We want to build a small robotic table for people who walk with crutches or a frame. Their hands are full, so they can't carry a cup from the kitchen to the sofa. The table should follow them indoors on its own wheels at about 0.5 m/s, go up a 5 degree ramp, cross 20 mm door sills and never drive down the stairs. No cameras: people won't have them at home. It carries 15 kg in all, up to 5 kg of that in some closed storage for small things. The top needs room for a 220 mm plate and a mug. Its rim has to adjust from 450 mm beside a low sofa to 1050 mm for standing. At a worktop the user must get the full load across without lifting, pushing with one hand and no more than 20 N.

Keep it within 600 x 360 mm on the floor and under 25 kg. One charge should give four hours of following, spread over two days. It should stand the 10 degree tilt of IEC 60335-1 when loaded, take a 200 N knock at its foot, stop when it touches someone, and not trap a hand or a lap. A stop button has to be in reach.

We sell through mobility dealers, about 300 a year. A dealer's fitter with hand tools must be able to change the battery, the top and any wiring that wears. It's a premium product and must look like furniture, but don't waste money on tooling. We assemble here and have a small machine and wood shop. Our suppliers do sheet metal, castings, machining, extrusions, most plastics work, springs, upholstery, finishing and electronics.

## Design

**What the loads ask**

I size the drive for 40 kg: the 25 kg limit plus payload. On a 5 degree ramp the slope takes 34 N, rolling about 12 N and a gentle start 20 N. Over two wheels of 75 mm radius that is 66 x 0.075 / 2 = 2.5 N m each.

The lift must travel 600 mm yet close under a rim at 450 mm. That, and standing upright on a narrow base, shape the product.

**One column at the bow**

A column in the middle would carry the load with little leverage. But the storage shelf hangs to 112 mm below the rim, so at the lowest setting its underside is at 338 mm. A central column would have to end below that, leaving tubes of about 200 mm, no longer than the stroke of each stage. Or it would cut the storage in two.

I put the column at the bow, beside the shelf, where its tubes can reach 388 mm. The top overhangs a low hull and its free end points at the worktop. The price is a moment: 150 N of payload and about 55 N of top, some 0.22 m off the guides, give 45 N m.

**Three wheels, and what they cost**

Two driven wheels, 276 mm apart, steer by their difference in speed. One castor stands almost under the column. Three wheels always touch the floor. A second castor would widen the support, but on an uneven floor it would take load off a drive wheel unless the drives were sprung softly, and then a tall table rocks.

The cost is stability. Laden at full height, the centre of gravity lies about 650 mm up and some 70 mm inside the tipping line: about 6 degrees. The table therefore travels at 615 mm or lower, where I estimate 10 degrees, and rises further only where its tilt sensor finds the floor level.

**Getting over a sill**

A 150 mm wheel at a 20 mm edge has a lever of 51 mm. With about 108 N on it, it needs 5.5 N m. The geared motors give 3 N m rated and 8 peak. A smooth tyre would need a friction of 51/55 = 0.93, so the soft polyurethane tread has 36 cross grooves that hook on the edge.

A 60 mm castor wheel would need a push of 2.8 times its load. A larger castor would lift the column's foot, so a dished acetal skid round the fork ramps it up instead, at about 0.7 times. It is round about the swivel axis, so a sill met at an angle doesn't steer it.

Each drive sits on a milled aluminium swing arm. Its spring is compressed by 3 mm at 72 N/mm, or 216 N; over levers of 42 and 90 mm that is 101 N at the wheel. The table stands stiff in roll, and a wheel gives up to 12 mm at a sill. Of the 108 N on a laden wheel some 15 N is the drive's own weight, so the preload just holds the rest; under an off-centre load a wheel gives 1 mm per further 16 N. Two 17 x 30 x 7 bearings carry the wheel, so the gearbox carries torque only.

**A column that triples its travel**

With two moving stages each would travel 301 mm, more than the 267 mm tubes that fit. Three stages of 200.5 mm leave overlaps of 55.5 to 65.5 mm. So there are four nested 6061-T6 extrusions, the outer one 60 x 55.5 mm, with steps of 2.5 mm a side.

All four tubes have the same corner radius, so one foot pad and one mouth pad serve every stage. The worst pair of rows is 46.5 mm apart: 45 N m gives 970 N a row, or 685 N on each of two corner pads. On a face of 17 x 7 mm that is 5.8 MPa, which greased acetal can take at this slow speed. A selected shim behind each pad takes up the extrusions' scatter.

**Driving and holding the lift**

A strap hoist would be lighter, but it needs a brake and a guard against slack. I choose three nested screws of 10, 16 and 22 mm with a 2 mm lead, keyed to turn together. They lock themselves. At 200 rpm each stage moves 6.7 mm/s, so the top rises at 20 mm/s.

At a friction of 0.15 the three screws ask about 4.5 N mm per newton. The worm motor's 2.9 N m would lift 645 N, or about 610 N after losses in the keys. I estimate a need of 390 N at a worktop and 605 N at full height, where the pads stand closest. That leaves almost no margin, and a load 50 mm nearer the free end, which adds a sixth to the moment, uses it up. A stronger motor or slicker pads must be worked out.

**The load crosses without lifting**

The whole tray slides off the free end. PTFE runners at a friction of about 0.08 ask 15.4 kg x 9.81 x 0.08 = 12 N. Chamfers lead it onto the worktop and back. A sprung catch holds it home; a thumb releases it.

While the tray is on its way it covers the buttons, so the catch works a switch that first cuts wheels and lift and leaves the brakes on. Four wooden boxes on the shelf below take the small things. They and their 5 kg don't cross with it, so the table must also dock side-on, its shelf level with the worktop. The stops between the boxes must then let go, so that a hand at the free flank can push each pair across; to be tested.

**Finding the user, avoiding everything else**

The user carries a radio tag, and two ultra-wideband modules under the deck find its range and bearing. The table follows stern first. Two sonars there watch for obstacles, and two optical sensors see the floor 200 mm ahead of the wheels; two more at the bow serve for backing off. The brakes give 2 x 2.6 N m / 0.075 m = 69 N, or 2 m/s² on 35 kg: 90 mm from 0.6 m/s, about 120 mm with the reaction time. Down a 5 degree ramp the slope takes 30 N of that: about 190 mm of the 200 seen, so the table must go slower there.

Contact edges cover the stern, both flanks, the castor's foot and the edge at knee height. Without those at the flanks only the motor current would tell of a push there, and a leg brushed in passing would go unfelt. They follow the hull's lower line and rise with it toward the bow, to where the castor's edge is wider than the hull. The shelf's lower skin hangs on ribbon switches; pressing it stops the lift and raises it. At the lowest setting the three lower tubes stay at least 25 mm from the top, a finger's gap by ISO 13854. The stop button's two contacts work without the controller.

**Making 300 a year**

- Deck and tub are too large to pay for injection tools, so they are thermoformed ABS with 3 degrees of draft.
- Injection moulding is kept for the castor housing, wheels and pads. The housing's side hole is drilled, so the tool needs no slide.
- The chassis is laser-cut steel, tabbed and welded; its 9.53 mm plate puts weight low.
- The top is bent and rolled 3.04 mm aluminium on a milled carrier, lined with bamboo.
- Gear motors, castor, battery, sensors and switches are bought.

**Wiring a column that moves**

The largest nut nearly fills the tubes, so a looped cable has no room. A flat 12-core cord runs from a spring reel round a shoe of 12 mm radius and straight up, 1.8 mm clear of that nut. Motor, sensor and battery leads plug into one board above the battery. Leads with different voltages don't share a plug shape.

**Assembly and service**

Weld the chassis; add castor, drives, battery and board. Build the column from the inside out and bolt it between the webs. Then come tub, castor housing, deck and top, last boxes and tray. The deck's screws are reached from below; once the top is off, the deck slides up over the column and clears board and battery. A new cord is pushed up the finished column. The top comes off with two M8 screws under the wooden nose.

**Check against the brief**

- Rim from 450 to 1050 mm: met by geometry. Lifting 15 kg to the top: not shown, for want of margin; to be tested once motor or pads are changed.
- Floor space: met, 530 x 336 mm with the flank edges; 536 mm long with the top fully raised.
- Mass: about 20 kg estimated, to be weighed.
- Speed: met, 0.6 m/s. Ramp: met, 2.5 of 3 N m.
- Sills, stair detection and stopping on contact: to be tested. The contact edges give 6 mm, but even from 0.15 m/s the table needs 0.15² / (2 x 2) = 6 mm plus about 7 for the reaction, and 120 mm from full speed. Deeper edges or lower speeds are needed.
- Trapping: finger gap met; room for a whole hand beside the column missed; the force under the shelf is to be tested. A hand needs 100 mm, so ribbon switches must also line the carrier above the tubes' ends and the shelf's slanted wall behind the column. Wall, cord channel and nose screws must make room for them, so that the finger gap stays.
- Charge: 4 h x 32 W + 44 h x 1.3 W = 185 of 205 Wh, without the lift. A pack aged by a tenth falls short, so a larger one must be found; to be tested.
- Plate and mug: met; the tray is 354 mm long and up to 277 mm wide.
- Sliding force: 12 N calculated on the level, to be tested; a step up to the worktop misses the 20 N, as the 45 degree chamfer must raise half the load and asks at least 75 N. The table must dock level; how it finds that height is still open.
- Full load across without lifting: missed, as the boxes' 5 kg stays behind. How their stops let go, and how the boxes are led over the gap to the worktop, must be worked out.
- Tilt of 10 degrees laden: missed above 615 mm, down to about 6 degrees at 1050 mm; to be tested at 615 mm and below. Both figures are for a load in the middle of the tray. One 50 mm aside moves the centre of gravity by 50 x 15 / 35 = 21 mm and misses at 615 mm too. Even at 450 mm, with the centre of gravity some 300 mm up, the 49 mm left give only about 9 degrees, so the table must travel lower and on a wider track. Full height asks 650 x tan 10° = 115 mm to the tipping line: under each flank, between drive wheel and castor, a foot must come down whenever the table stands, gently enough for a toe, and bear on the floor before the top rises above 615 mm. The feet's spread must be worked out for off-centre loads, and tested.
- 200 N knock and 5 kg of storage: to be tested.
- Stop button in reach: to be tested. The button on the top lies below 600 mm while the table travels, which is low for someone standing. The stop key on the user's tag therefore has a receiver of its own on the board. It cuts the drives without the controller 0.3 s after the key, or a fault, ends the tag's signal. By then the table has gone 0.6 x 0.3 = 0.18 m, and with 0.12 m to stop it stands after 0.3 m. How often a body in between breaks the signal is to be tested too.
- No camera, dealer service, furniture look, 300 a year: met by the layout and processes.
- Cost: not costed. Tooling comes to five injection moulds, two forming tools and four extrusion dies.

Empty and fully raised, a sideways push of about 16 N at the rim tips it. It must be sold as a carrier, never as a support. Users will lean on it all the same, and with the feet down, 115 mm to the tipping line, that push is still only 20 x 9.81 x 115 / 1050 = 21 N. So a warning not to lean is lasered into the wooden rim on both sides, and the dealer shows every user how easily the table tips. The underside is open at the wheels, so it stays indoors.

The model that follows doesn't have the feet, the column switches, the side-on docking, the wider track and the changes to lift, battery and contact edges yet. They hold up its release.

design.py (build123d, millimetres) builds the pieces and their assembly, and ends with product, the parts list, where each made piece names the folder of its shop programs. Its other words: bodies: what moves as one, the first standing still; joins: how the copies of a body hold; joints: a tree, each at 0 in the pose drawn; stops: copies that meet at the end of a range; couples: gears, screws, belts and cables; followers: pushed along until they touch; rolls: how it runs on the floor; springs: their two ends; cables: drawn only; order: each copy with the way it comes from, and how far; show: about six seconds of the product at work; along: threaded on before the wire is fixed; carries: the load of its use; yearly: how many are made in a year; spec: the ratings, loads, sizes and flows of such a product; drives: what moves each axis; tools: tool points with their payload. Part 1 of 4:

FILE: design.py
"""Varomo: a table on wheels that follows its user. The column end (bow) is +x; the origin lies under the drive axle."""
import math
from functools import cache

from build123d import *


def sin(degrees):
    return math.sin(math.radians(degrees))


def cos(degrees):
    return math.cos(math.radians(degrees))


def tan(degrees):
    return math.tan(math.radians(degrees))


def polar(radius, degrees, x=0):
    return (x + radius * cos(degrees), radius * sin(degrees))


def both_sides(*spots):
    return [(x, side * y) for x, y in spots for side in (1, -1)]


UP, DOWN = (Align.CENTER, Align.CENTER, Align.MIN), (Align.CENTER, Align.CENTER, Align.MAX)
PITCH = {3: 0.5, 4: 0.7, 5: 0.8, 6: 1, 8: 1.25, 10: 1.5}
CORE = {3: 2.5, 4: 3.3, 5: 4.2, 6: 5, 8: 6.8, 10: 8.5}  # tap drills
CLEAR = {3: 3.4, 4: 4.5, 5: 5.5, 6: 6.6, 8: 9}
LEAD_IN, SMALL_LEAD_IN = 0.5, 0.3

# Hull: boat-shaped in plan, a scooped deck over a shallow tub
HULL = dict(half=160, flank=772, nose=48, flat=0)  # half width and radii at HULL_DATUM
HULL_DATUM, RIM_Z, SHELL = 40, 192, 3
DRAFT = 3  # the sides lean in so that they leave the tool
SHOULDER_R, STERN_LEAN, RIM_R, CHINE_R = 86, 5, 6, 8
KEEL_Z, KEEL_AFT, KEEL_FORE, AFT_R, FORE_R, BOW_RISE = 30, 85, 286, 1000, 120, 45
SEAM = 6.5  # deck and tub meet this far above the keel
SEAM_GAP = 0.3
DISH_Y, DISH_LIP_R, DISH_R, DISH_SLOPE = 143.5, 22, 75, 45
DISH_DEPTH = (DISH_LIP_R + DISH_R) * (1 - cos(DISH_SLOPE))
RAMP_FOOT, RAMP_RISE = 15, 45  # the scoop runs out down the stern, and leaves a band there for the contact edge
SHOULDER = Vector(0, 0, RIM_Z - SHOULDER_R)
COLUMN_HOLE, COLUMN_HOLE_Z, SEAL_W, SEAL_SKIRT = (64.5, 61.5, 19), 173, 4.5, 3  # a sponge strip in the hole, squeezed by a third, keeps spills out
BOW_HOLE = dict(aft=323.5, fore=410, half=37, aft_r=4, fore_r=27)  # the column's foot passes the tub here
BLOCK_TURNS, BLOCK_INSET, BLOCK_DEPTH, BLOCK_H = (10.5, 19.3), 14, 18, 26  # blocks bonded in the deck
STERN_BLOCK, STERN_BLOCK_AT = (16, 24), (20, 45)  # from the stern and the middle
TUB_SCREWS, TUB_SPACER = both_sides((160, 100), (225, 70)), 5
INSERT_D, INSERT_L, GLUE = 5, 8, 0.1
KEY_HOLE = 9  # in the tub, under each deck screw: the deck lifts off battery and board with all else in place

# Sensors and charge socket in the stern's recess and under the hull
PANEL_Z, SONAR_Y = 104, 29
PANEL_HOLE, SENSOR_HOLE = 41 / 64 * 25.4, 12.2
# The stern leads. A stair sensor at each of its corners sees the floor 200 ahead of its wheel and 35 outside it; from 0.6 m/s the table stops in 120
STAIR_AT, STAIR_TILT, STAIR_TURN = (60, 100), 50, 45  # its window; the beam's angle to the panel's normal, and outward from straight down
STAIR_MOUNT, STAIR_SUNK, STAIR_SENSOR_L = (20, 18), 8, 24
# Near anything that the sonars see it slows to 0.15 m/s, and then stops within the 6 that its contact edges give. One runs across the whole stern, at a shoe's height
BUMPER_DEEP, BUMPER_R, STERN_BUMPER, STERN_BUMPER_Y = 9, 3, (316, 8), 12  # how far they stand out; length and height; its lead's place
FLANK_EDGE, FLANK_EDGE_X = (20, 8), (-80, 380)  # one along each flank: how far above the keel, and its height; from and to. Further forward the castor's edge is wider than the hull
BOW_SENSOR = (332, 66)  # their beams pass outside the contact edge. Bow first, it only backs off over floor that it has just crossed, at 0.15 m/s
ANTENNA_X = (15, 275)  # two antennas in each module give the bearing by phase, to 5 degrees

# Castor and its housing
CASTOR_X, CASTOR_D, CASTOR_W, CASTOR_TRAIL, CASTOR_H = 373, 60, 18, 12, 74
CASTOR_FORK, CASTOR_CROWN, CASTOR_CROWN_Z = 23, 42, 62.5  # over the legs; across and under the swivel head
# The wheel alone would ask 2.8 times its load of the drives at a 20 mm sill. A dished skid brings that to 0.7; it is round about the swivel's axis, so no sill steers it
SKID_D, SKID_SOLE_Z, SKID_RIM_Z, SKID_TOP, SKID_SLOT, SKID_GRIP = 94, 4, 22, 24, (-10.5, 20), 6
SKID_BLOCK, SKID_BLOCK_X, SKID_SCREW_X, SKID_THREAD = (34.925, 7.938), 1.5, (-10, 1), 12  # one on each leg of the fork
HOUSING = [(29, 319, 421, 96, 21, 47.5), (160, 321.5, 411, 77, 15, 28)]  # z, aft, fore, width, radius aft and fore
HOUSING_WALL = 2.4
BUMPER_H, BUMPER_LEAD = 10, (24, 3)  # the rim round its foot is a contact edge, and stands proud of the bow: its height; place and hole of its lead
LEDGE_T, LEDGE_SPAN, LEDGE_Y, HOUSING_SCREWS = 4, (340, 377), 27, both_sides((368, 32))  # two ledges bonded inside it

# Welded chassis
PLATE_T, WEB_T = 9.53, 3.04
PLATE_Z = KEEL_Z + SHELL + TUB_SPACER
PLATE_TOP = PLATE_Z + PLATE_T
PLATE_AFT, PLATE_STEP, PLATE_FORE, PLATE_HALF, PLATE_INSET = 36, 92, 266, 125, 6
WEB_Y = 31  # the webs are welded 0.3 wider apart, and the socket's screws draw them in; they are drawn closed
WEB_TABS, TAB_L, TAB_H, TAB_PLAY = (180, 240), 24, 6, 0.2
CASTOR_PLATE_X, CASTOR_EAR_X, CASTOR_EAR_Y = (344, 396), 364, 36.5
CLIP_AT, CLIP_D, CLIP_W, CLIP_T, CLIP_LEG = (215, 82), 7, 10, 1.2, 8  # a P-clip on the right web holds the lift's leads

# Drive wheels; all but the tyre's lower edge is hidden
WHEEL_D, TRACK, TYRE_W, TYRE_T, TYRE_R = 150, 276, 20, 6, 5
# A smooth tyre would ask a friction of 0.93 at a 20 mm sill. Grooves across the soft tread, 70 Shore A, hook on the sill's edge, so it climbs from a stand with 5.5 N m
TREAD, TREAD_W, TREAD_DEEP, TREAD_R, TREAD_DRAFT = 36, 4, 2.5, 1, 2
AXLE_Z = WHEEL_D / 2
HUB_WEB, HUB_RIM, HUB_DRAFT, HUB_BORE = 4, 3.5, 1, 18
WHEEL_SCREWS = [polar(15, a) for a in (45, 135, 225, 315)]
ARM_Y, ARM_T, ARM_HEAD, ARM_HALF, ARM_TAIL_R, ARM_FILLET = 102, 24, 58, 12.5, 9.5, 8
WHEEL_BEARING = (17, 30, 7)  # 6903, on k5 and in H7
ARM_LIP, ARM_LIP_D, SPACER_L = 2, 26, 4  # the spacer lies between the inner rings
GEARBOX_SCREWS = both_sides((23.57, 23.57), (-23.57, 23.57))  # NEMA 23 hole pattern
GEARBOX_PILOT, SHAFT_D, SHAFT_L, KEY, KEY_Z = 4, 10, 24, (16, 3, 1.4), 13
GEARBOX_FLANGE, GEARBOX, WHEEL_MOTOR, BRAKE, ENCODER = (57, 6), (52, 40), (52, 24), (46, 20), (36, 9)  # across, long
AXLE_END, AXLE_SHOULDER_D, AXLE_FLANGE_D, AXLE_FLANGE_T, AXLE_RELIEF = 1.5, 21, 42, 6, (14, 9)
AXLE_GROOVE = (16.2, 1.1)  # DIN 471, 17
PIVOT_X, PIVOT_D, PIVOT_L, BUSH_D, ARM_PLAY = 90, 10, 30, 12, 0.2
PIVOT_BLOCK, PIVOT_SCREW_X, PIVOT_DOWELS = (40, 22, 41), 13, [(5, 6), (-5, -6)]
PIVOT_BLOCK_Y = ARM_Y - 1 - ARM_PLAY - PIVOT_BLOCK[1] / 2
PIVOT_PILOT = PIVOT_L - ARM_T - 2 - ARM_PLAY
SPRING_X, SPRING_HOLE, SPRING_Y = 48, 15.5, ARM_Y + ARM_T / 2
# 72 N/mm; its preload is 100 N at the wheel, the laden table's share: the table stands stiff in roll, and a wheel gives at a sill
SPRING = dict(wire=4, outer=24, active_coils=4.5, free_length=42, fitted_length=39)
SPRING_TOP, CAP_T, CAP_SPIGOT = AXLE_Z + ARM_HALF + SPRING["fitted_length"], 3, (15.5, 16)
SLEEVE_D, SLEEVE_WALL = 9.525, 1.5
SLEEVE_L = SPRING_TOP - CAP_SPIGOT[1] - PLATE_TOP
REBOUND = (20, 10, 15)  # the ring on the sleeve that the arm rests on
BUFFER_D, BUFFER_H, BUFFER_ARM = 15, 15, 22
BUFFERS = both_sides((PIVOT_X + BUFFER_ARM, SPRING_Y))
BUMP = math.degrees(math.asin((ARM_HALF - ARM_TAIL_R) / BUFFER_ARM))  # 12 mm at the wheel

# Battery and board
BATTERY, BAY_X = (110, 150, 58), 95
STANDOFFS, STANDOFF_H = both_sides((-45, 80.5), (45, 80.5)), 60  # they stand 0.5 from the battery, as the lid's lips do
LID_T, LID_HALF, LID_LIP, LID_LIP_HALF, LID_R, LID_PLAY = 1.9, 92, 18, 72, 2, 0.5
LID_Z = PLATE_TOP + STANDOFF_H
POST_H, POST_BUFFER_D = 35, 20  # posts on the lid end 1 mm under the deck, and carry what is put in the scoop
PAD = (90, 130, 3)
BOARD, BOARD_R, BOARD_LIFT, BOARD_SCREWS = (108, 144, 1.6), 3, 8, both_sides((-47, 67), (47, 67))
BOARD_Z = LID_Z + BOARD_LIFT
# Pitch, length past the end pins, width, header's height, height with the plug, amperes
CONNECTOR = {"PH": (2, 3.9, 4.5, 6, 8, 2), "XH": (2.5, 4.9, 5.8, 7, 10, 3), "VH": (3.96, 3.9, 8.5, 9.4, 16.5, 10), "XT": (5, 5.2, 5.2, 7.5, 16, 15)}
POWER_PIN = {"VH": 1.7, "XT": 1.8}
SOCKETS = {  # where each lead plugs into the board: series, ways, x, y, turn. Only leads with the same voltage on the same pins share a plug's shape
    "left motor": ("VH", 3, -34, 65, 0), "left brake": ("XH", 2, -19, 66, 0), "left encoder": ("XH", 8, 2, 66, 0), "left floor": ("XH", 4, 30, 66, 0),
    "right motor": ("VH", 3, -34, -65, 0), "right brake": ("XH", 2, -19, -66, 0), "right encoder": ("XH", 8, 2, -66, 0), "right floor": ("XH", 4, 30, -66, 0),
    "left stair": ("XH", 4, -49, 54, 90), "left sonar": ("XH", 4, -49, 38, 90), "charger": ("XH", 3, -49, 22, 90),
    "top": ("XH", 12, -49, -8, 90), "right sonar": ("XH", 4, -49, -38, 90), "right stair": ("XH", 4, -49, -54, 90),
    "battery": ("XT", 2, 47, -48, 90), "lift motor": ("VH", 2, 47, -22, 90), "lift encoder": ("XH", 4, 49, -8, 90), "home": ("XH", 4, 49, 7, 90),
    "stern antenna": ("PH", 4, 49, 22, 90), "bumper": ("PH", 2, 49, 33, 90), "bow antenna": ("XH", 4, 49, 44, 90), "stern bumper": ("PH", 2, -49, 12.5, 90),
    "left flank": ("PH", 2, 18.5, 66, 0), "right flank": ("PH", 2, 18.5, -66, 0)}

# Column: heights are measured along its axis from the floor, with the lift down
LEAN, COLUMN_X = 4, 384
COLUMN = Location((COLUMN_X, 0, 0), (0, -LEAN, 0))
LOWEST, HIGHEST, HEIGHT = 450, 1050, 615
OVERRUN = 0.5  # the room under each stage at the lowest height
STAGES = 3  # three tubes slide in the outer one to give that range; their steps show
STROKE = (HIGHEST - LOWEST) / cos(LEAN) / STAGES
OUT = (HEIGHT - LOWEST) / cos(LEAN) / STAGES
TUBE, TUBE_WALL, TUBE_STEP = (60, 55.5, 16), 1.5, 2.5  # all four have the same corners, so the same pads fit every stage
# Each tube stands above the ears of the nuts inside it, so none is slotted. The three lower ones end a finger's gap, 25 (ISO 13854), short of the top
TUBE_FOOT, TUBE_TOP = (120.5, 121, 126.5, 132.5), (387, 388, 388.5, 418)
GLIDE, GLIDE_EDGE, GLIDE_PLAY, GLIDE_PEG, GLIDE_TIGHT = (17, 8), 4.5, 0.05, 5, 0.08
# The coated tubes are gauged, and each pad gets a shim of 0 to 1 in steps of 0.05 that leaves it that play; its peg is then cut flush. The middle shim is drawn
SHIM, SHIM_L, SHIM_HOLE = 0.5, 18, 5.5
TUBE_PLAY, PIN_D, PIN_L = 0.15, 3, 5  # a side, where a milled piece meets an extruded tube; spring pins

# Lift: three nested screws, Tr10, Tr16 and Tr22 x 2. Each nut carries the next screw in a ball bearing, and two keys in that screw run in the keyways of the one before
SCREW_X, LEAD = 2, 2  # the screws stand forward of the axis to leave the cord its way
CREST_PLAY = 0.25  # ISO 2904: the room over each crest. The nuts get it from their trapezoidal taps, which cut to 10.5, 16.5 and 22.5; they are drawn at the nominal size
THREAD_DEEP = LEAD / 2 + CREST_PLAY
SCREW_D, SCREW_BORE, SCREW_FOOT, SCREW_TOP = (10, 16, 22), (0, 10.2, 16.2), (96.5, 135.5, 175.5), (360, 392, 406.5)
SCREW_COLLAR, SCREW_RELIEF, SCREW_FLATS = (17.2, 1.5), (13.3, 4.5), (5, 14)  # the middle screw's shoulder and relief; the inner screw's drive
STOP_COLLAR = (12.5, 1.2)  # on the inner screw: its nut lands here before it meets the socket, so the motor's stall passes neither bearing nor circlip
LIFT_BEARINGS, LIFT_RACES, SEAT_Z = ((7, 22, 7), (15, 24, 5), (20, 32, 7)), (11.8, 17.9, 23.8), (112.5, 138.5, 178.5)  # 627, 6802, 6804
LIFT_GROOVES = ((6.7, 0.9), (14.3, 1.1), (19, 1.3))  # DIN 471
# The keyways lie below the threads' roots, so the keys slide on unbroken flanks, at 15 MPa at most; the teeth's ends are bevelled back from keys and nuts
KEYWAY_W, KEYWAY_FLOOR, KEYWAY_BEVEL, KEY_PLAY = 2.5, (2, 5.9), 30, 0.1
SCREW_KEYS, SCREW_KEY_Z, KEY_WINDOW = ((5.3, 2.4, 18), (3.9, 2.4, 10)), (149.5, 185.5), 2.38  # they are pressed into windows, with their backs under a ring
KEY_SLEEVE = (18, 15, 16.5)  # IR 15 x 18 x 16.5: it backs the long keys, slid on and shut in between the collar and the middle bearing
NUT_D, NUT_FOOT, NUT_Z, NUT_L, NUT_TOP = (28, 36.5, 30), (121, 126.5, 188), (126, 166, 192.5), (9, 9, 9), (145.5, 187.5, 201.5)
NUT_SKIRT, NUT_RECESS, RING_GROOVES, RING_T = (11, 29, 23), (22.2, 29.5), ((25, 0.6), (33.2, 0.6)), 0.5
# Two ears on each nut reach its tube. The lower two are pinned, in holes so deep that a pin can be driven on to free the tube;
# the outer nut carries the top, and the head of an M3 screw stands in its ear and tube as a pin
EAR_W, EAR_H, EAR_R, EAR_PIN_DEEP, EAR_SCREW = 10, (5, 5, 8.5), 3.3, 8, (5.5, 3, 5)

# The flat cord to the top runs taut from a spring reel, round a shoe and straight up the column, 1.8 clear of nuts and tubes
CORD, CORD_X, NOTCH, CORD_RISE = (13, 0.3), -18.2, 16, 11
SHOE_R, SHOE_W, SHOE_Z, SHOE_HORN, SHOE_TAIL, SHOE_SCREW_X = 12, 15, 125.5, 4, (-48, 4), -44.5  # the bend strains its 0.05 cores by 0.2 %
SHOE_X = CORD_X - CORD[1] / 2 - SHOE_R
REEL, REEL_DRUM, REEL_AWAY, REEL_BOSS, REEL_SCREW_X, REEL_THREAD = (54, 19), 44, 133, 32, 10, 10
# The cord's bare, stiffened end is pushed up the finished column and latched in the plug, which then sits on a ledge in the head
CORD_PLUG, CORD_PLUG_TOP, CORD_TONGUE, PLUG_R, PLUG_PLAY, PLUG_LEDGE = (4.4, 15.8, 14), 421, (2, 13, 4), 3.3, 0.1, 1.4

HEAD_DEEP, HEAD_BORE, HEAD_PIN_Z, HEAD_SEAT = 34, (31, 24), 413, 6
HEAD_SCREWS = both_sides((8, 8.5))
SOCKET_Z, SOCKET_TOP, SOCKET_WALL, SOCKET_TAIL, SOCKET_RELIEF = 111.5, 160, 4, -76, (-34, 123.5)
SOCKET_BOLTS = [(x, z) for x in (-42, -68) for z in (130, 152)]
SOCKET_DOWEL, SOCKET_DOWEL_X, SOCKET_DOWEL_Z, SOCKET_DOWEL_DEEP = (5, 12), -55, (129, 155), 8.5  # they drop into a slot in each web, set the lean and bear the top's moment
SOCKET_PIN_Z, HOME_Z, HOME_L, HOME_THREAD = 141, 141, 56, 16
LIFT_PILOT, SOCKET_LIP_D = SEAT_Z[0] - SOCKET_Z, 18
LIFT_BOX, LIFT_TURN, WORM_Y, WORM_Z, LIFT_MOTOR, LIFT_ENCODER = (48, 24), 14, 18, -15, (36, 40, 124), (28, 10)
LIFT_SCREWS = [polar(19.5, a, SCREW_X) for a in (50, 212, 310)]  # clear of the worm and its shaft

# Top: heights are measured from its rim
TOP = dict(half=155, flank=610, nose=32, flat=4)
SHEET, BEND_R, BAND_H = 3.04, 4, 35
BACK_X, SHELF_Z, CHEEK_TOP_X, LEDGE_END, LEDGE_X = -19, -112, -63, (-72, -97), -23
CHEEK_R = (6, 2)  # its upper and lower corner
SHELF_FORE, SHELF_RISE, SHELF_NECK, FLANGE = 265, 65, 62, 24  # the slanted wall stays a finger's gap from the outer tube
RIM_H, RIM_W, RIM_AFT, RIM_JOINT, RIM_NOSE_X, RIM_NOSE_R = 22, 12, -13, 310, 336, 20
CARRIER_T, CARRIER_SKIN, CARRIER_R, CHANNEL, RIB = 12.7, 2.5, 8, 18, 14
CARRIER_Z, CARRIER_BAYS = -RIM_H - CARRIER_T, [(8, 96), (102, 190), (196, 272)]
CARRIER_INSET, CARRIER_LEAD_IN, RIM_INSET = SHEET + 1.2, 1, SHEET + 0.6  # the gaps take the welded top's scatter and its coat; the six flange screws carry it
FLANGE_SCREWS, CLINCH_HOLE = both_sides((-5, 40), (-5, 120), (SHELF_FORE + 20, 44)), 5.4
NOSE_SCREWS, NOSE_CLEAR, NOSE_SINK, NOSE_POCKET = both_sides((346, 29)), 3.8, 7.2, (15, 10)
FLOOR_T, TRAY_T, TRAY_PLAY, TRAY_AFT, LIP_W, LIP_REBATE = 3, 6, 1, -18.5, 10, 2
TRAY_CHAMFER, FLOOR_CHAMFER = 2.5, 2  # they lead the tray onto a worktop up to 3 higher, and back from one up to 5 lower
RUNNER, RUNNER_SUNK, RUNNER_AT, RUNNER_TURN, RUNNER_BEVEL = (320, 10, 2), 1.2, (-14.5, 115), 14, 60  # PTFE: the laden tray slides at 12 N
TRAY_Z = -RIM_H + FLOOR_T + RUNNER[2] - RUNNER_SUNK
# The console stands in the rear pocket, under the tray's way. It is open to the hand from above whenever the table can move; before the tray covers it, the tray switch has cut the drives
CONSOLE_X, CONSOLE_Y, CONSOLE_Z, CONSOLE_WALL, CONSOLE_ROOM = -57, (-122, 45), (-96, -40), 3, 12
BUTTON_X, STOP_Y, SWITCH_Y, RELEASE_Y = -38, -101, -66, -38
CONSOLE_SCREWS, CONSOLE_BOSS = [(38, -48), (-18, -48), (-114, -88)], 11
LEAD_DROP_X, LEAD_Z, GROMMET, TOUCH_LEAD = 15, -83, (16, 12, 8, 2), 4
# A sprung catch in the console stands behind the tray. A thumb presses it down; the returning tray rides over its ramp
CATCH, CATCH_Y, CATCH_TOP, CATCH_LAND, CATCH_HEEL, CATCH_TRAVEL, CATCH_PLAY, CATCH_TOWER = (14, 12, 45), 22, -11, 3, (3, 6), 8, 0.3, (-38, -24)
CATCH_SPRING, CATCH_BORE = dict(wire=0.4, outer=6, active_coils=20, free_length=28, fitted_length=22), 6.5  # 0.4 to 0.9 N: with the switch's lever it doesn't lift the empty tray
CATCH_FLOOR = CATCH_TOP - CATCH[2] - CATCH_TRAVEL
# Thumb or tray holds the catch down until the tray is home or right off, and the catch's heel then holds the tray switch open
MICRO, MICRO_HOLES, MICRO_TAB = (19.8, 10.2, 6.4), (9.5, -2.2, 2.35), (8, 3.5)  # subminiature size: body; the holes' distance, height and size; the tabs' pitch and length
MICRO_HINGE, MICRO_LEVER, MICRO_SWING = (-8, 6.5), (26, 0.4, 3.6), 14  # its lever lies level when it is right down
MICRO_X, MICRO_Y, MICRO_SPARE, MICRO_PILOT = -33.6, 1, 0.3, (1.8, 9)  # the catch stops so far before the lever does
MICRO_Z = CATCH_FLOOR - MICRO_SPARE - MICRO_LEVER[1] / 2 - MICRO_HINGE[1]
# The shelf's lower skin hangs on three ribbon switches: 30 N anywhere under it stops the lift and raises it
TOUCH_T, TOUCH_R, TOUCH_INSET, TOUCH_FORE, RIBBON, RIBBON_X = 1.21, 2, 0.5, SHELF_FORE - 4, (14, 200, 3), (LEAD_DROP_X, 120, 230)
# It ends short of the ledge, with round corners. A soft contact edge in the same chain covers the ledge's own edge, which leads at knee height
TOUCH_SHORT, TOUCH_CORNER, KNEE_EDGE = 12, 10, (5, 8, 1.5)  # the edge's nose, legs and wall
MAGNET = (6, 3)  # for the boxes
BOX, BOX_X, BOX_WALL, BOX_END, BOX_FLOOR, BOX_REBATE = (84, 125, 68), (37, 132), 6, 9, 6, 4
BOX_DIMPLE, FINGER_SLOT = (22, 3.5), (24, 55, 125)  # a finger through the shelf draws an aft box out by the dimple in its bottom
GUIDE_T, GUIDE_FENCE, GUIDE_REACH, GUIDE_PLAY = 4, 4, 105, 0.5
BOX_STOP, BOX_STOP_BORE = (20, 10, 14), MAGNET[0] + 0.1
BOX_MAGNET_Z = GUIDE_T + BOX_STOP[2] / 2
CUP_X = 145
HEAD_TOP_Z = LOWEST + CARRIER_Z + HEAD_SEAT
HEAD_X = COLUMN_X - (HEIGHT + CARRIER_Z + HEAD_SEAT) * tan(LEAN)  # where the column's axis meets the carrier


def flank_turn(half, flank, nose, flat):
    """The angle through which a flank turns from the widest place to the nose."""
    return math.degrees(math.acos((flank - half) / math.hypot(flank - nose, flat)) - math.atan2(flat, flank - nose))


def nose_x(half, flank, nose, flat):
    turn = flank_turn(half, flank, nose, flat)
    return (flank - nose) * sin(turn) + flat * cos(turn)


def boat(aft, half, flank, nose, flat, inset=0):
    """The plan of hull and top: square aft, two arcs from x = 0, and a round nose."""
    turn, tip = flank_turn(half, flank, nose, flat), nose_x(half, flank, nose, flat)
    half, flank, nose = half - inset, flank - inset, nose - inset
    (x0, y0), (x1, y1) = (flank * sin(turn), half - flank * (1 - cos(turn))), polar(nose, 90 - turn, tip)
    with BuildSketch() as plan:
        with BuildLine():
            Polyline((0, half), (aft, half), (aft, -half), (0, -half))
            RadiusArc((0, -half), (x0, -y0), -flank)
            ThreePointArc((x1, -y1), (tip + nose, 0), (x1, y1))
            RadiusArc((x0, y0), (0, half), -flank)
            if flat:
                Line((x0, -y0), (x1, -y1))
                Line((x1, y1), (x0, y0))
        make_face()
    return plan.sketch


def between(x0, x1, width=400, mode=Mode.INTERSECT):
    with Locations(((x0 + x1) / 2, 0)):
        Rectangle(x1 - x0, width, mode=mode)


def tapped(size, depth):
    """Blind tapped holes at the present places; the drill runs three pitches further."""
    Hole(size / 2, depth)
    Hole(CORE[size] / 2, depth + 3 * PITCH[size])


def rings(shape, radius, z):
    return [e for e in shape.edges().filter_by(GeomType.CIRCLE) if abs(e.radius - radius) < 0.02 and abs(e.arc_center.Z - z) < 0.01]


# ---------------------------------------------------------------- hull
@cache
def above_keel(lift):
    """All that lies above the hull's bottom line, lifted by so much."""
    aft, fore, z = KEEL_AFT + lift * tan(STERN_LEAN / 2), KEEL_FORE - lift * tan(BOW_RISE / 2), KEEL_Z + lift
    with BuildPart() as above:
        with BuildSketch(Plane.XZ) as side:
            Polygon((-200, z + (aft + 200) * tan(STERN_LEAN)), (aft, z), (fore, z), (500, z + (500 - fore) * tan(BOW_RISE)), (500, 300), (-200, 300), align=None)
            fillet(side.vertices().group_by(Axis.Y)[0].sort_by(Axis.X)[0], AFT_R - lift)
            fillet(side.vertices().group_by(Axis.Y)[0].sort_by(Axis.X)[-1], FORE_R - lift)
        extrude(amount=250, both=True)
    return above.part


@cache
def hull_block(wall):
    """The plan drawn up with its draft and cut to the side view; wall gives the room inside."""
    r = SHOULDER_R - wall
    knee = (-r * cos(STERN_LEAN), SHOULDER.Z + r * sin(STERN_LEAN))
    heel = (knee[0] - (knee[1] + 5) * tan(STERN_LEAN), -5)
    with BuildPart() as block:
        extrude(boat(-130, **HULL, inset=wall - HULL_DATUM * tan(DRAFT)), RIM_Z + 30, dir=(0, 0, 1), taper=DRAFT)
        with BuildSketch(Plane.XZ):
            with BuildLine():
                Polyline((0, RIM_Z - wall), (500, RIM_Z - wall), (500, -5), heel, knee)
                RadiusArc(knee, (0, RIM_Z - wall), r)
            make_face()
        extrude(amount=250, both=True, mode=Mode.INTERSECT)
    return block.part


def dish_section(wall, inner_y):
    """Half of the deck's scoop, across the hull at the axle."""
    lip, r = DISH_LIP_R - wall, DISH_R + wall
    brim, turn = [(DISH_Y - lip * sin(a), RIM_Z - DISH_LIP_R + lip * cos(a)) for a in (5, DISH_SLOPE)]
    floor, out = (turn[0] - r * sin(DISH_SLOPE), RIM_Z - DISH_DEPTH - wall), (brim[0] + 5, brim[1] + 5 * tan(5))
    with BuildSketch(Plane.YZ) as section:
        with BuildLine():
            Polyline(floor, (-20, floor[1]), (-20, RIM_Z + 10), (out[0], RIM_Z + 10), out, brim)
            RadiusArc(brim, turn, -lip)
            RadiusArc(turn, floor, r)
        make_face()
        with Locations((inner_y, 0)):
            Rectangle(400, 600, align=(Align.MIN, Align.CENTER), mode=Mode.INTERSECT)
    return section.sketch.face()


@cache
def dish(wall):
    """The scoop: its section runs round the bow, along the flanks, over the shoulder and down the stern."""
    turn, section = flank_turn(**HULL), dish_section(wall, -20)
    flank, over = Axis((0, HULL["half"] - HULL["flank"], 0), (0, 0, -1)), Axis(SHOULDER, (0, -1, 0))
    with BuildPart() as scoop:
        revolve(section, flank, turn)
        revolve(dish_section(wall, HULL["half"] - HULL["nose"]).rotate(flank, turn), Axis((nose_x(**HULL), 0, 0), (0, 0, -1)), 90 - turn)
        revolve(section, over, 90 - STERN_LEAN)
        extrude(section.rotate(over, 90 - STERN_LEAN), 110, dir=(-sin(STERN_LEAN), 0, -cos(STERN_LEAN)))
        split(bisect_by=Plane.XZ, keep=Keep.BOTTOM)
        mirror(about=Plane.XZ)
    return scoop.part


@cache
def deck_skin(wall):
    ramp = in_stern(0, RAMP_FOOT) * Rot(0, -RAMP_RISE, 0) * Pos(0, 0, -wall)
    scoop = dish(wall) - ramp * Box(140, 400, 80, align=DOWN)
    with BuildPart() as skin:
        add(hull_block(wall))
        rim = [e for f in skin.faces() if f.normal_at().Z > 0.05 for e in f.edges() if abs(e.center().Y) > 1 or e.center().X > 300]
        fillet(rim, RIM_R - wall)
        add(scoop, mode=Mode.SUBTRACT)
    return skin.part


@cache
def tub_skin(wall):
    with BuildPart() as skin:
        add(hull_block(wall))
        add(above_keel(wall), mode=Mode.INTERSECT)
        chine = [e for f in skin.faces() if f.normal_at().Z < -0.3 for e in f.edges() if abs(e.center().Y) > 1 or e.center().X > 400]
        fillet(chine, CHINE_R - wall)
        fillet(skin.faces().filter_by(GeomType.PLANE).sort_by(Axis.X)[0].edges().sort_by(Axis.Z)[0], RIM_R - wall)
    return skin.part


def on_stern(y, z):
    """A place on the recessed stern face, with z out of it."""
    face = Location(SHOULDER, (0, STERN_LEAN - 90, 0)) * Pos(0, 0, SHOULDER_R - DISH_DEPTH)
    return face * Pos((z - face.position.Z) / cos(STERN_LEAN), y)


def on_keel(x, y):
    """A place on one of the three flats of the tub's underside, with z out of it."""
    corner, rise = (KEEL_AFT, -STERN_LEAN) if x < KEEL_AFT else (KEEL_FORE, BOW_RISE * (x > KEEL_FORE))
    return Location((x, y, KEEL_Z + (x - corner) * tan(rise)), (0, 180 - rise, 0))


def in_stern(forward, lift, y=0):
    """A place square to the stern and to the keel's aft flat, so far forward of the one and above the other."""
    wall, floor = Location(SHOULDER, (0, STERN_LEAN, 0)) * Pos(forward - SHOULDER_R, y), Plane(on_keel(0, 0) * Pos(0, 0, -lift))
    return Location(Axis(wall.position, floor.z_dir).intersect(floor), (0, STERN_LEAN, 0))


def block_place(turn, side):
    """Where a shell block stands: on the chassis plate, turned along the flank."""
    return Rot(0, 0, 90 - 90 * side) * Pos(0, HULL["half"] - HULL["flank"], PLATE_TOP) * Rot(0, 0, -side * turn) * Pos(0, HULL["flank"] - BLOCK_INSET)


BLOCKS = [block_place(turn, side) for turn in BLOCK_TURNS for side in (1, -1)]
STERN_BLOCKS = [in_stern(forward, SHELL, y) for forward, y in both_sides(STERN_BLOCK_AT)]
CHARGE_AT = on_stern(0, PANEL_Z)
SONARS = [on_stern(side * SONAR_Y, PANEL_Z) for side in (1, -1)]
STAIR_WINDOWS = [on_stern(side * STAIR_AT[0], STAIR_AT[1]) for side in (1, -1)]
FLOOR_SENSORS = [on_keel(x, y) for x, y in both_sides(BOW_SENSOR)]
STERN_BUMPER_AT = in_stern(0, (SEAM + RAMP_FOOT) / 2) * Rot(0, -90, 0)  # with z out of the stern
STERN_OUTLET = STERN_BUMPER_AT * Pos(0, STERN_BUMPER_Y)
FLANK_LEAD_X, FLANK_LEAD_Z = BAY_X + SOCKETS["left flank"][2], KEEL_Z + FLANK_EDGE[0] + FLANK_EDGE[1] / 2
FLANK_LEAD_Y = HULL["half"] - HULL["flank"] + math.sqrt((HULL["flank"] - (FLANK_LEAD_Z - HULL_DATUM) * tan(DRAFT)) ** 2 - FLANK_LEAD_X**2)
FLANK_OUTLETS = [Location((FLANK_LEAD_X, side * (FLANK_LEAD_Y + 1), FLANK_LEAD_Z), (-90 * side, 0, 0)) for side in (1, -1)]  # 1 outside the wall, which they meet at a slant
DECK_HOLES = [*((at, PANEL_HOLE) for at in SONARS + STAIR_WINDOWS), (CHARGE_AT, SENSOR_HOLE), *((at, BUMPER_LEAD[1]) for at in (STERN_OUTLET, *FLANK_OUTLETS))]
TUB_HOLES = [*((at, SENSOR_HOLE) for at in FLOOR_SENSORS), *((on_keel(x, y), CLEAR[4]) for x, y in TUB_SCREWS),
             *((at * Pos(0, 0, -SHELL) * Rot(180, 0, 0), CLEAR[4]) for at in STERN_BLOCKS),
             *((on_keel(at.position.X, at.position.Y), KEY_HOLE) for at in BLOCKS)]


def column_hole():
    with BuildSketch() as hole:
        with Locations((COLUMN_X - COLUMN_HOLE_Z * tan(LEAN), 0)):
            RectangleRounded(*COLUMN_HOLE)
    return hole.sketch


def tub_windows():
    with BuildSketch() as windows:
        between(BOW_HOLE["aft"], BOW_HOLE["fore"], 2 * BOW_HOLE["half"], Mode.ADD)
        fillet(windows.vertices().group_by(Axis.X)[0], BOW_HOLE["aft_r"])
        fillet(windows.vertices().group_by(Axis.X)[-1], BOW_HOLE["fore_r"])
        with Locations(*both_sides((0, TRACK / 2))):
            RectangleRounded(WHEEL_D - 2, TYRE_W + 6, 8)
    return windows.sketch


@cache
def make_deck_shell():
    with BuildPart() as deck:
        add(deck_skin(0))
        add(deck_skin(SHELL), mode=Mode.SUBTRACT)
        add(above_keel(SEAM), mode=Mode.INTERSECT)
        extrude(column_hole(), RIM_Z, mode=Mode.SUBTRACT)
        for at, d in DECK_HOLES:
            with Locations(at):
                Hole(d / 2, 2 * SHELL)
    return deck.part


@cache
def make_tub_floor():
    with BuildPart() as tub:
        add(tub_skin(0))
        add(tub_skin(SHELL), mode=Mode.SUBTRACT)
        add(above_keel(SEAM - SEAM_GAP), mode=Mode.SUBTRACT)
        extrude(tub_windows(), RIM_Z, mode=Mode.SUBTRACT)
        for at, d in TUB_HOLES:
            with Locations(at):
                Hole(d / 2, 2 * SHELL)
    return tub.part


def housing_section(z, wall):
    low, high = HOUSING
    _, aft, fore, width, aft_r, fore_r = (a + (b - a) * (z - low[0]) / (high[0] - low[0]) for a, b in zip(low, high))
    with BuildSketch() as section:
        between(aft + wall, fore - wall, width - 2 * wall, Mode.ADD)
        fillet(section.vertices().group_by(Axis.X)[0], aft_r - wall)
        fillet(section.vertices().group_by(Axis.X)[-1], fore_r - wall)
    return section.sketch


def housing_body(wall):
    with BuildPart() as body:
        loft([Plane.XY.offset(z) * housing_section(z, wall) for z, *_ in HOUSING], ruled=True)
    return body.part


BUMPER_OUTLET = Location((HOUSING[0][1], BUMPER_LEAD[0], HOUSING[0][0] + BUMPER_H / 2), (0, -90, 0))


def make_castor_housing():
    with BuildPart() as housing:
        add(housing_body(0))
        add(housing_body(HOUSING_WALL), mode=Mode.SUBTRACT)
        add(above_keel(-SEAM_GAP), mode=Mode.SUBTRACT)
        with Locations(BUMPER_OUTLET):
            Hole(BUMPER_LEAD[1] / 2, 2 * HOUSING_WALL)
    return housing.part


def ledge_outline():
    """Its outer edge follows the housing's wall; turned over, it serves on the other side."""
    with BuildSketch() as flat:
        add(housing_section(CASTOR_H, HOUSING_WALL + GLUE / 2))
        between(*LEDGE_SPAN)
        split(bisect_by=Plane.XZ.offset(-LEDGE_Y), keep=Keep.BOTTOM)
        with Locations(HOUSING_SCREWS[0]):
            Circle(CLEAR[4] / 2, mode=Mode.SUBTRACT)
    return flat.sketch


def make_housing_ledge():
    with BuildPart() as ledge:
        extrude(ledge_outline(), LEDGE_T, dir=(0, 0, 1))
    return ledge.part


SKID_Y = (CASTOR_FORK + SKID_BLOCK[1]) / 2
SKID_SCREWS = both_sides(*((x, SKID_Y) for x in SKID_SCREW_X))


def skid_slot():
    """The wheel's way through the skid, open to its trailing edge."""
    with BuildSketch() as slot:
        with Locations((SKID_SLOT[0] + SKID_D / 3, 0)):
            SlotCenterToCenter(2 * SKID_D / 3, SKID_SLOT[1])
    return slot.sketch


def make_castor_skid():
    """z = 0 is the floor under the swivel's axis."""
    with BuildPart() as skid:
        with BuildSketch(Plane.XZ):
            Polygon((0, SKID_SOLE_Z), (SKID_SLOT[1] / 2, SKID_SOLE_Z), (SKID_D / 2, SKID_RIM_Z), (SKID_D / 2, SKID_TOP), (0, SKID_TOP), align=None)
        revolve(axis=Axis.Z)
        extrude(skid_slot(), SKID_TOP, mode=Mode.SUBTRACT)
        with Locations(*[Location((x, y, 0), (180, 0, 0)) for x, y in SKID_SCREWS]):
            CounterBoreHole(CLEAR[4] / 2, 8 / 2, SKID_TOP - SKID_GRIP)
    return skid.part


def make_skid_block():
    """It is clamped to the fork by the axle bolt; its top bears under the swivel head, which keeps it from turning."""
    with BuildPart() as block:
        with Locations((SKID_BLOCK_X, 0, SKID_TOP)):
            Box(*SKID_BLOCK, CASTOR_CROWN_Z - SKID_TOP, align=UP)
        with Locations(Location((CASTOR_TRAIL, 0, CASTOR_D / 2), (90, 0, 0))):
            Hole(CLEAR[6] / 2)
        with Locations(*[Location((x, 0, SKID_TOP), (180, 0, 0)) for x in SKID_SCREW_X]):
            tapped(4, SKID_THREAD)
    return block.part


def make_stair_mount():
    """Its mitred end is bonded behind the window; z runs inward along the beam."""
    d, long = STAIR_MOUNT
    with BuildPart() as mount:
        with Locations((0, 0, long)):
            Cylinder(d / 2, 2 * long, align=DOWN)
            Hole(12 / 2)  # M12 x 1
        split(bisect_by=Plane(Rot(0, STAIR_TILT, 0)), keep=Keep.TOP)
    return mount.part


def make_shell_block():
    """Its outer face follows the flank, so one piece fits at all four places."""
    out = BLOCK_INSET - SHELL - GLUE - (PLATE_TOP - HULL_DATUM) * tan(DRAFT)
    centre = Axis((0, BLOCK_INSET - HULL["flank"], 0), (0, 0, 1))
    with BuildPart() as block:
        with BuildSketch(Plane.YZ) as section:
            Polygon((out - BLOCK_DEPTH, 0), (out, 0), (out - BLOCK_H * tan(DRAFT), BLOCK_H), (out - 5, BLOCK_H), (out - BLOCK_DEPTH, BLOCK_H / 2), align=None)
        revolve(section.sketch.rotate(centre, -1.2), centre, 2.4)
        Cylinder(INSERT_D / 2, INSERT_L + 2, align=UP, mode=Mode.SUBTRACT)
    return block.part


STERN_BLOCK_H = RAMP_FOOT - SHELL + STERN_BLOCK_AT[0] * tan(RAMP_RISE) - (SHELL + GLUE) / cos(RAMP_RISE)


def make_stern_block():
    """Its slanted end is bonded under the scoop's ramp."""
    with BuildPart() as block:
        Box(*STERN_BLOCK, 2 * STERN_BLOCK_H, align=UP)
        split(bisect_by=Plane(Location((0, 0, STERN_BLOCK_H), (0, -RAMP_RISE, 0))), keep=Keep.BOTTOM)
        Cylinder(INSERT_D / 2, INSERT_L + 2, align=UP, mode=Mode.SUBTRACT)
    return block.part


# ---------------------------------------------------------------- chassis
PIVOT_BLOCKS = [Pos(PIVOT_X, side * PIVOT_BLOCK_Y, PLATE_TOP) * Rot(0, 0, 90 - 90 * side) for side in (1, -1)]
PIVOT_SCREWS = both_sides((PIVOT_X - PIVOT_SCREW_X, PIVOT_BLOCK_Y), (PIVOT_X + PIVOT_SCREW_X, PIVOT_BLOCK_Y))
DOWELS = [tuple((at * Pos(x, y)).position)[:2] for at in PIVOT_BLOCKS for x, y in PIVOT_DOWELS]
PLATE_HOLES = {"M6": [*both_sides((SPRING_X, SPRING_Y)), *PIVOT_SCREWS, *((BAY_X + x, y) for x, y in STANDOFFS)],
               "M4": [*BUFFERS, *TUB_SCREWS], "dowel": DOWELS, "clear": [tuple(at.position)[:2] for at in BLOCKS]}
DOWEL_D, DOWEL_L, DOWEL_SLIP = 4, 12, 0.1


def chassis_outline():
    with BuildSketch() as flat:
        add(boat(-10, **HULL, inset=PLATE_INSET))
        between(PLATE_STEP, PLATE_FORE)
        between(PLATE_AFT, PLATE_STEP, 2 * PLATE_HALF, Mode.ADD)
        fillet(flat.vertices(), 5)
        with Locations(*both_sides(*((x, WEB_Y + WEB_T + TAB_PLAY - 5) for x in WEB_TABS))):
            Rectangle(TAB_L + 2 * TAB_PLAY, 10, mode=Mode.SUBTRACT)
    return flat.sketch


def make_chassis_plate():
    with BuildPart() as plate:
        extrude(chassis_outline(), PLATE_T, dir=(0, 0, 1))
        for kind, d in (("M6", 6), ("M4", 4), ("dowel", DOWEL_D + DOWEL_SLIP), ("clear", CLEAR[4])):
            with Locations(*PLATE_HOLES[kind]):
                Hole(d / 2)
    return plate.part


def on_web(place):
    return (place.position.X, place.position.Z)


WEB_BOLTS = [on_web(COLUMN * Pos(x, 0, z)) for x, z in SOCKET_BOLTS]


def round_shoe(turn):
    """A place on the cord's way round the shoe, with x along it toward the top."""
    return COLUMN * Location((SHOE_X, 0, SHOE_Z), (0, turn, 0)) * Pos(0, 0, SHOE_X - CORD_X)


CORD_RUN = round_shoe(CORD_RISE)  # where it comes from the reel
REEL_AT = CORD_RUN * Pos(-REEL_AWAY, 0, -REEL_DRUM / 2)
REEL_SCREWS = [on_web(REEL_AT * Pos(side * REEL_SCREW_X, 0)) for side in (1, -1)]


def web_outline():
    """Seen from the side: it rises from the chassis plate to the castor and the column's socket."""
    slot, deep = SOCKET_DOWEL[0] + DOWEL_SLIP, SOCKET_TOP - SOCKET_DOWEL_Z[0]
    with BuildSketch() as flat:
        Polygon((162, PLATE_TOP), (282, PLATE_TOP), (320, CASTOR_H), (384, CASTOR_H), (384, 112), (342, 158), (295, 154), (192, 118), (162, 62), align=None)
        fillet(flat.vertices().filter_by(lambda v: v.Y > PLATE_TOP + 1), 5)
        with Locations(*[(x, PLATE_TOP - TAB_H / 2) for x in WEB_TABS]):
            Rectangle(TAB_L, TAB_H)
        with Locations((CASTOR_EAR_X, CASTOR_H)):
            Rectangle(TAB_L + 2 * TAB_PLAY, 2 * PLATE_T, mode=Mode.SUBTRACT)
        with Locations(Location(on_web(COLUMN * Pos(SOCKET_DOWEL_X, 0, SOCKET_TOP)), LEAN)):
            with Locations((0, -DOWEL_SLIP / 2)):
                SlotCenterToCenter(2 * (deep - DOWEL_SLIP), slot, rotation=90, mode=Mode.SUBTRACT)
            RegularPolygon(slot / 2 + 2, 4, mode=Mode.SUBTRACT)  # lead-in
        with Locations(*WEB_BOLTS):
            Circle(CLEAR[6] / 2, mode=Mode.SUBTRACT)
        with Locations(CLIP_AT, *REEL_SCREWS):
            Circle(CLEAR[4] / 2, mode=Mode.SUBTRACT)
    return flat.sketch


def make_spine_web():
    with BuildPart() as web:
        extrude(web_outline(), WEB_T, dir=(0, 0, 1))
    return web.part


def castor_plate_outline():
    with BuildSketch() as flat:
        between(*CASTOR_PLATE_X, 2 * (WEB_Y - TAB_PLAY), Mode.ADD)
        fillet(flat.vertices().group_by(Axis.X)[-1], 12)
        with Locations((CASTOR_EAR_X, 0)):
            Rectangle(TAB_L, 2 * CASTOR_EAR_Y)
    return flat.sketch


def make_castor_plate():
    with BuildPart() as plate:
        extrude(castor_plate_outline(), PLATE_T, dir=(0, 0, 1))
        with Locations((CASTOR_X, 0)):
            Hole(10 / 2)
        with Locations(*HOUSING_SCREWS):
            Hole(4 / 2)
    return plate.part


def folded(line, thickness, radius):
    """The section of a bent sheet whose outer face, on the right-hand side, follows line."""
    points = [Vector(p) for p in line]
    lefts = [(b - a).normalized().rotate(Axis.Z, 90) for a, b in zip(points, points[1:])]
    mitres = [(a + b) / (1 + a.dot(b)) for a, b in zip([lefts[0], *lefts], [*lefts, lefts[-1]])]
    inner = [p + m * thickness for p, m in zip(points, mitres)]
    with BuildSketch() as section:
        Polygon(*points, *inner[::-1], align=None)
        for corners, r in ((inner[1:-1], radius), (points[1:-1], radius + thickness)):
            fillet([v for v in section.vertices() if any((Vector(v) - c).length < 0.01 for c in corners)], r)
    return section.sketch


LID_X = BATTERY[0] / 2 + LID_PLAY + LID_T
LID_LINE = [(LID_X, LID_T - LID_LIP), (LID_X, LID_T), (-LID_X, LID_T), (-LID_X, LID_T - LID_LIP)]


def lid_top():
    with BuildSketch() as flat:
        RectangleRounded(2 * (LID_X - LID_T - LID_R), 2 * LID_HALF, 4)
        with Locations(*STANDOFFS):
            Circle(CLEAR[6] / 2, mode=Mode.SUBTRACT)
        with Locations(*BOARD_SCREWS):
            Circle(4.2 / 2, mode=Mode.SUBTRACT)  # self-clinching M3 standoffs
    return flat.sketch


def make_battery_lid():
    with BuildPart() as lid:
        extrude(Plane.XZ * folded(LID_LINE, LID_T, LID_R), LID_LIP_HALF, both=True)
        Box(2 * (LID_X - LID_T - LID_R), 2 * LID_HALF, LID_T, align=UP, mode=Mode.SUBTRACT)
        extrude(lid_top(), LID_T, dir=(0, 0, 1))
    return lid.part


def make_battery_pad():
    with BuildPart() as pad:
        with BuildSketch():
            RectangleRounded(*PAD[:2], 5)
        extrude(amount=PAD[2])
    return pad.part


def make_control_board():
    with BuildPart() as board:
        with BuildSketch():
            RectangleRounded(*BOARD[:2], BOARD_R)
            with Locations(*BOARD_SCREWS):
                Circle(3.2 / 2, mode=Mode.SUBTRACT)
            for series, ways, x, y, turn in SOCKETS.values():
                if series in POWER_PIN:
                    with Locations(Location((x, y), turn)), GridLocations(CONNECTOR[series][0], 0, ways, 1):
                        Circle(POWER_PIN[series] / 2, mode=Mode.SUBTRACT)
        extrude(amount=BOARD[2])
    return board.part


# ---------------------------------------------------------------- wheel drives; z runs outward along the axle
def arm_outline():
    taper = math.degrees(math.asin((ARM_HALF - ARM_TAIL_R) / BUFFER_ARM))
    (x0, y0), (x1, y1) = polar(ARM_HALF, 90 - taper, PIVOT_X), polar(ARM_TAIL_R, 90 - taper, PIVOT_X + BUFFER_ARM)
    head = ARM_HEAD / 2
    with BuildSketch() as flat:
        with BuildLine():
            Polyline((0, 0), (-head, 0), (-head, -head), (head, -head), (head, -ARM_HALF), (PIVOT_X, -ARM_HALF))
            RadiusArc((PIVOT_X, -ARM_HALF), (x0, -y0), -ARM_HALF)
            Line((x0, -y0), (x1, -y1))
            tip = RadiusArc((x1, -y1), (PIVOT_X + BUFFER_ARM + ARM_TAIL_R, 0), -ARM_TAIL_R)
            Line(tip @ 1, (0, 0))
        make_face()
        mirror(about=Plane.XZ)
        fillet(flat.vertices().filter_by(lambda v: abs(abs(v.Y) - head) < 0.01), 5)
        fillet(flat.vertices().filter_by(lambda v: abs(v.X - head) < 0.01 and abs(v.Y) < ARM_HALF + 1), ARM_FILLET)
    return flat.sketch


ARM_THREAD = 10


def make_swing_arm():
    """Alike above and below, so it serves on both sides."""
    with BuildPart() as arm:
        extrude(arm_outline(), ARM_T, dir=(0, 0, 1))
        Hole(ARM_LIP_D / 2)
        with Locations(Rot(180, 0, 0)):
            Hole(WHEEL_BEARING[1] / 2, ARM_T - ARM_LIP)
            with Locations(*GEARBOX_SCREWS):
                tapped(4, ARM_THREAD)
        with Locations((PIVOT_X, 0)):
            Hole(BUSH_D / 2)
        chamfer(rings(arm, WHEEL_BEARING[1] / 2, 0) + rings(arm, BUSH_D / 2, 0) + rings(arm, BUSH_D / 2, ARM_T), LEAD_IN)
        with Locations(Location((SPRING_X, 0, ARM_T / 2), (90, 0, 0))):
            Cylinder(SPRING_HOLE / 2, ARM_HEAD, mode=Mode.SUBTRACT)
    return arm.part

def make_pivot_block():
    long, thick, high = PIVOT_BLOCK
    with BuildPart() as block:
        Box(long, thick, high, align=UP)
        with Locations((PIVOT_SCREW_X, 0), (-PIVOT_SCREW_X, 0)):
            Hole(CLEAR[6] / 2)
        with Locations(*[Location((x, y, 0), (180, 0, 0)) for x, y in PIVOT_DOWELS]):
            Hole(DOWEL_D / 2, DOWEL_L / 2 + 1)
        with Locations(Location((0, thick / 2, AXLE_Z - PLATE_TOP), (-90, 0, 0))):
            CounterBoreHole(8 / 2, (PIVOT_D + 0.03) / 2, PIVOT_PILOT)
        chamfer(block.faces().sort_by(Axis.Y)[-1].inner_wires()[0].edges(), SMALL_LEAD_IN)
    return block.part


BEARING_Z = (GEARBOX_PILOT, GEARBOX_PILOT + WHEEL_BEARING[2] + SPACER_L)
HUB_Z = TRACK / 2 - ARM_Y
AXLE_TIP = HUB_Z + HUB_WEB / 2


def axle_profile():
    """Radius and height, from the inner end to the wheel's pilot."""
    seat, groove, pilot, flange = WHEEL_BEARING[0] / 2, AXLE_GROOVE[0] / 2, HUB_BORE / 2 - 0.05, HUB_Z - HUB_WEB / 2
    return [(seat - LEAD_IN, AXLE_END), (seat, AXLE_END + LEAD_IN), (seat, BEARING_Z[0] - AXLE_GROOVE[1]), (groove, BEARING_Z[0] - AXLE_GROOVE[1]), (groove, BEARING_Z[0]), (seat, BEARING_Z[0]),
            (seat, ARM_T - ARM_LIP), (AXLE_SHOULDER_D / 2, ARM_T - ARM_LIP), (AXLE_SHOULDER_D / 2, flange - AXLE_FLANGE_T), (AXLE_FLANGE_D / 2, flange - AXLE_FLANGE_T),
            (AXLE_FLANGE_D / 2, flange), (pilot, flange), (pilot, AXLE_TIP - LEAD_IN), (pilot - LEAD_IN, AXLE_TIP)]


def make_wheel_axle():
    with BuildPart() as axle:
        with BuildSketch(Plane.XZ):
            Polygon((0, AXLE_END), *axle_profile(), (0, AXLE_TIP), align=None)
        revolve(axis=Axis.Z)
        with Locations((0, 0, AXLE_TIP)):
            CounterBoreHole(SHAFT_D / 2, AXLE_RELIEF[0] / 2, AXLE_RELIEF[1])
        chamfer(rings(axle, SHAFT_D / 2, AXLE_END), LEAD_IN)
        Box(SHAFT_D / 2 + KEY[2], KEY[1], AXLE_TIP, align=(Align.MIN, Align.CENTER, Align.MIN), mode=Mode.SUBTRACT)  # DIN 6885 keyway
        with Locations(*WHEEL_SCREWS):
            Hole(4 / 2)
    return axle.part


SPACER_BORE = WHEEL_BEARING[0] + 0.2


def make_bearing_spacer():
    with BuildPart() as spacer:
        Cylinder(AXLE_SHOULDER_D / 2, SPACER_L, align=UP)
        Hole(SPACER_BORE / 2)
    return spacer.part


def make_wheel_hub():
    """A disc with an even rim, drafted both ways from its middle."""
    rim, lean = WHEEL_D / 2 - TYRE_T, TYRE_W / 2 * tan(HUB_DRAFT)
    with BuildPart() as hub:
        with BuildSketch(Plane.XZ) as section:
            Polygon((HUB_BORE / 2, 0), (rim, 0), (rim - lean, TYRE_W / 2), (rim - HUB_RIM + lean, TYRE_W / 2), (rim - HUB_RIM, HUB_WEB / 2), (HUB_BORE / 2, HUB_WEB / 2), align=None)
            fillet(section.vertices().group_by(Axis.Y)[1].sort_by(Axis.X)[-1], 2)
        revolve(axis=Axis.Z)
        mirror(about=Plane.XY)
        with Locations(*WHEEL_SCREWS):
            Hole(CLEAR[4] / 2)
    return hub.part


@cache
def make_tyre():
    rim, lean = WHEEL_D / 2 - TYRE_T, TYRE_W / 2 * tan(HUB_DRAFT)
    with BuildPart() as tyre:
        with BuildSketch(Plane.XZ) as section:
            Polygon((rim, 0), (WHEEL_D / 2, 0), (WHEEL_D / 2 - lean, TYRE_W / 2), (rim - lean, TYRE_W / 2), align=None)
            fillet(section.vertices().group_by(Axis.Y)[-1].sort_by(Axis.X)[-1], TYRE_R)
        revolve(axis=Axis.Z)
        with BuildSketch():
            with PolarLocations(WHEEL_D / 2, TREAD, 180 / TREAD):
                RectangleRounded(2 * TREAD_DEEP, TREAD_W, TREAD_R)
        extrude(amount=TYRE_W / 2, taper=-TREAD_DRAFT, mode=Mode.SUBTRACT)
        mirror(about=Plane.XY)
    return tyre.part


def ring(outside, inside, length):
    with BuildPart() as tube:
        Cylinder(outside / 2, length, align=UP)
        Hole(inside / 2)
    return tube.part


def make_arm_spring():
    return ring(SPRING["outer"], SPRING["outer"] - 2 * SPRING["wire"], SPRING["fitted_length"])


def make_spring_cap():
    """Its spigot centres the spring; z = 0 is the spring's seat."""
    with BuildPart() as cap:
        Cylinder(SPRING["outer"] / 2, CAP_T, align=UP)
        Cylinder(CAP_SPIGOT[0] / 2, CAP_SPIGOT[1], align=DOWN)
        chamfer(cap.edges().sort_by(Axis.Z)[0], 2 * LEAD_IN)
        Hole(CLEAR[6] / 2)
    return cap.part


def make_spring_sleeve():
    return ring(SLEEVE_D, SLEEVE_D - 2 * SLEEVE_WALL, SLEEVE_L)


# ---------------------------------------------------------------- column; z runs along its axis
def tube_size(stage, inset=0):
    step = stage * TUBE_STEP + inset
    return (TUBE[0] - 2 * step, TUBE[1] - 2 * step, TUBE[2] - inset)


def cross_hole(x, z, d=PIN_D, beyond=0):
    """A pin's hole across the column, from both sides to within beyond of the middle."""
    with Locations(Location((x, -beyond, z), (90, 0, 0)), Location((x, beyond, z), (-90, 0, 0))):
        Cylinder(d / 2, TUBE[1], align=UP, mode=Mode.SUBTRACT)


EAR_Z = [foot + high / 2 for foot, high in zip(NUT_FOOT, EAR_H)]
# Height and size of the holes across each tube
TUBE_HOLES = [[(SOCKET_PIN_Z, PIN_D)], [(EAR_Z[0], PIN_D)], [(EAR_Z[1], PIN_D)], [(EAR_Z[2], EAR_SCREW[0]), (HEAD_PIN_Z, PIN_D)]]


def tube_corners(stage, z):
    """At the centres of a tube's corners, with x out along the diagonal."""
    long, wide, r = tube_size(stage)
    return [Pos(math.copysign(long / 2 - r, cos(a)), math.copysign(wide / 2 - r, sin(a)), z) * Rot(0, 0, a) for a in (45, 135, 225, 315)]


def foot_places(stage):
    return tube_corners(stage, TUBE_FOOT[stage] + GLIDE_EDGE) * (stage > 0)


def mouth_places(stage):
    """The white ends of these pads' pegs show under each step"""
    return tube_corners(stage, TUBE_TOP[stage] - GLIDE_EDGE) * (stage < STAGES)


HOME_HOLE = 9


def column_tube(stage):
    with BuildPart() as tube:
        with BuildSketch(Plane.XY.offset(TUBE_FOOT[stage])):
            RectangleRounded(*tube_size(stage))
            RectangleRounded(*tube_size(stage, TUBE_WALL), mode=Mode.SUBTRACT)
        extrude(amount=TUBE_TOP[stage] - TUBE_FOOT[stage])
        for z, d in TUBE_HOLES[stage]:
            cross_hole(SCREW_X, z, d)
        if stage == 0:
            with Locations(Location((0, 0, HOME_Z), (0, -90, 0))):
                Cylinder(HOME_HOLE / 2, TUBE[0], align=UP, mode=Mode.SUBTRACT)
        with Locations(*[at * Rot(0, 90, 0) for at in foot_places(stage) + mouth_places(stage)]):
            Cylinder(GLIDE_PEG / 2, 2 * TUBE[2], align=UP, mode=Mode.SUBTRACT)
    return tube.part


def make_outer_tube():
    return column_tube(0)


def make_second_tube():
    return column_tube(1)


def make_third_tube():
    return column_tube(2)


def make_inner_tube():
    return column_tube(3)


CORNER_STEP, BORE_R, PEG_L = TUBE_STEP / cos(45), TUBE[2] - TUBE_WALL, TUBE_WALL + SHIM + 0.4  # from one tube's corner to the next; the peg reaches into its pad


def make_glide_pad():
    """On a tube's foot, it fills the crescent between two tubes' corners; its origin is the centre of its own tube's."""
    with BuildPart() as pad:
        with BuildSketch():
            with Locations((CORNER_STEP, 0)):
                Circle(BORE_R - GLIDE_PLAY)
            Circle(TUBE[2] + SHIM, mode=Mode.SUBTRACT)
            between(0, 2 * TUBE[2], GLIDE[0])
        extrude(amount=GLIDE[1] / 2, both=True)
        chamfer(pad.edges().filter_by(GeomType.CIRCLE).filter_by(lambda e: e.radius < BORE_R), LEAD_IN)
        with Locations(Location((BORE_R + GLUE, 0, 0), (0, 90, 0))):
            Cylinder((GLIDE_PEG + GLIDE_TIGHT) / 2, PEG_L, align=UP)
        chamfer(pad.faces().filter_by(Axis.X).sort_by(Axis.X)[0].edges(), SMALL_LEAD_IN)
    return pad.part
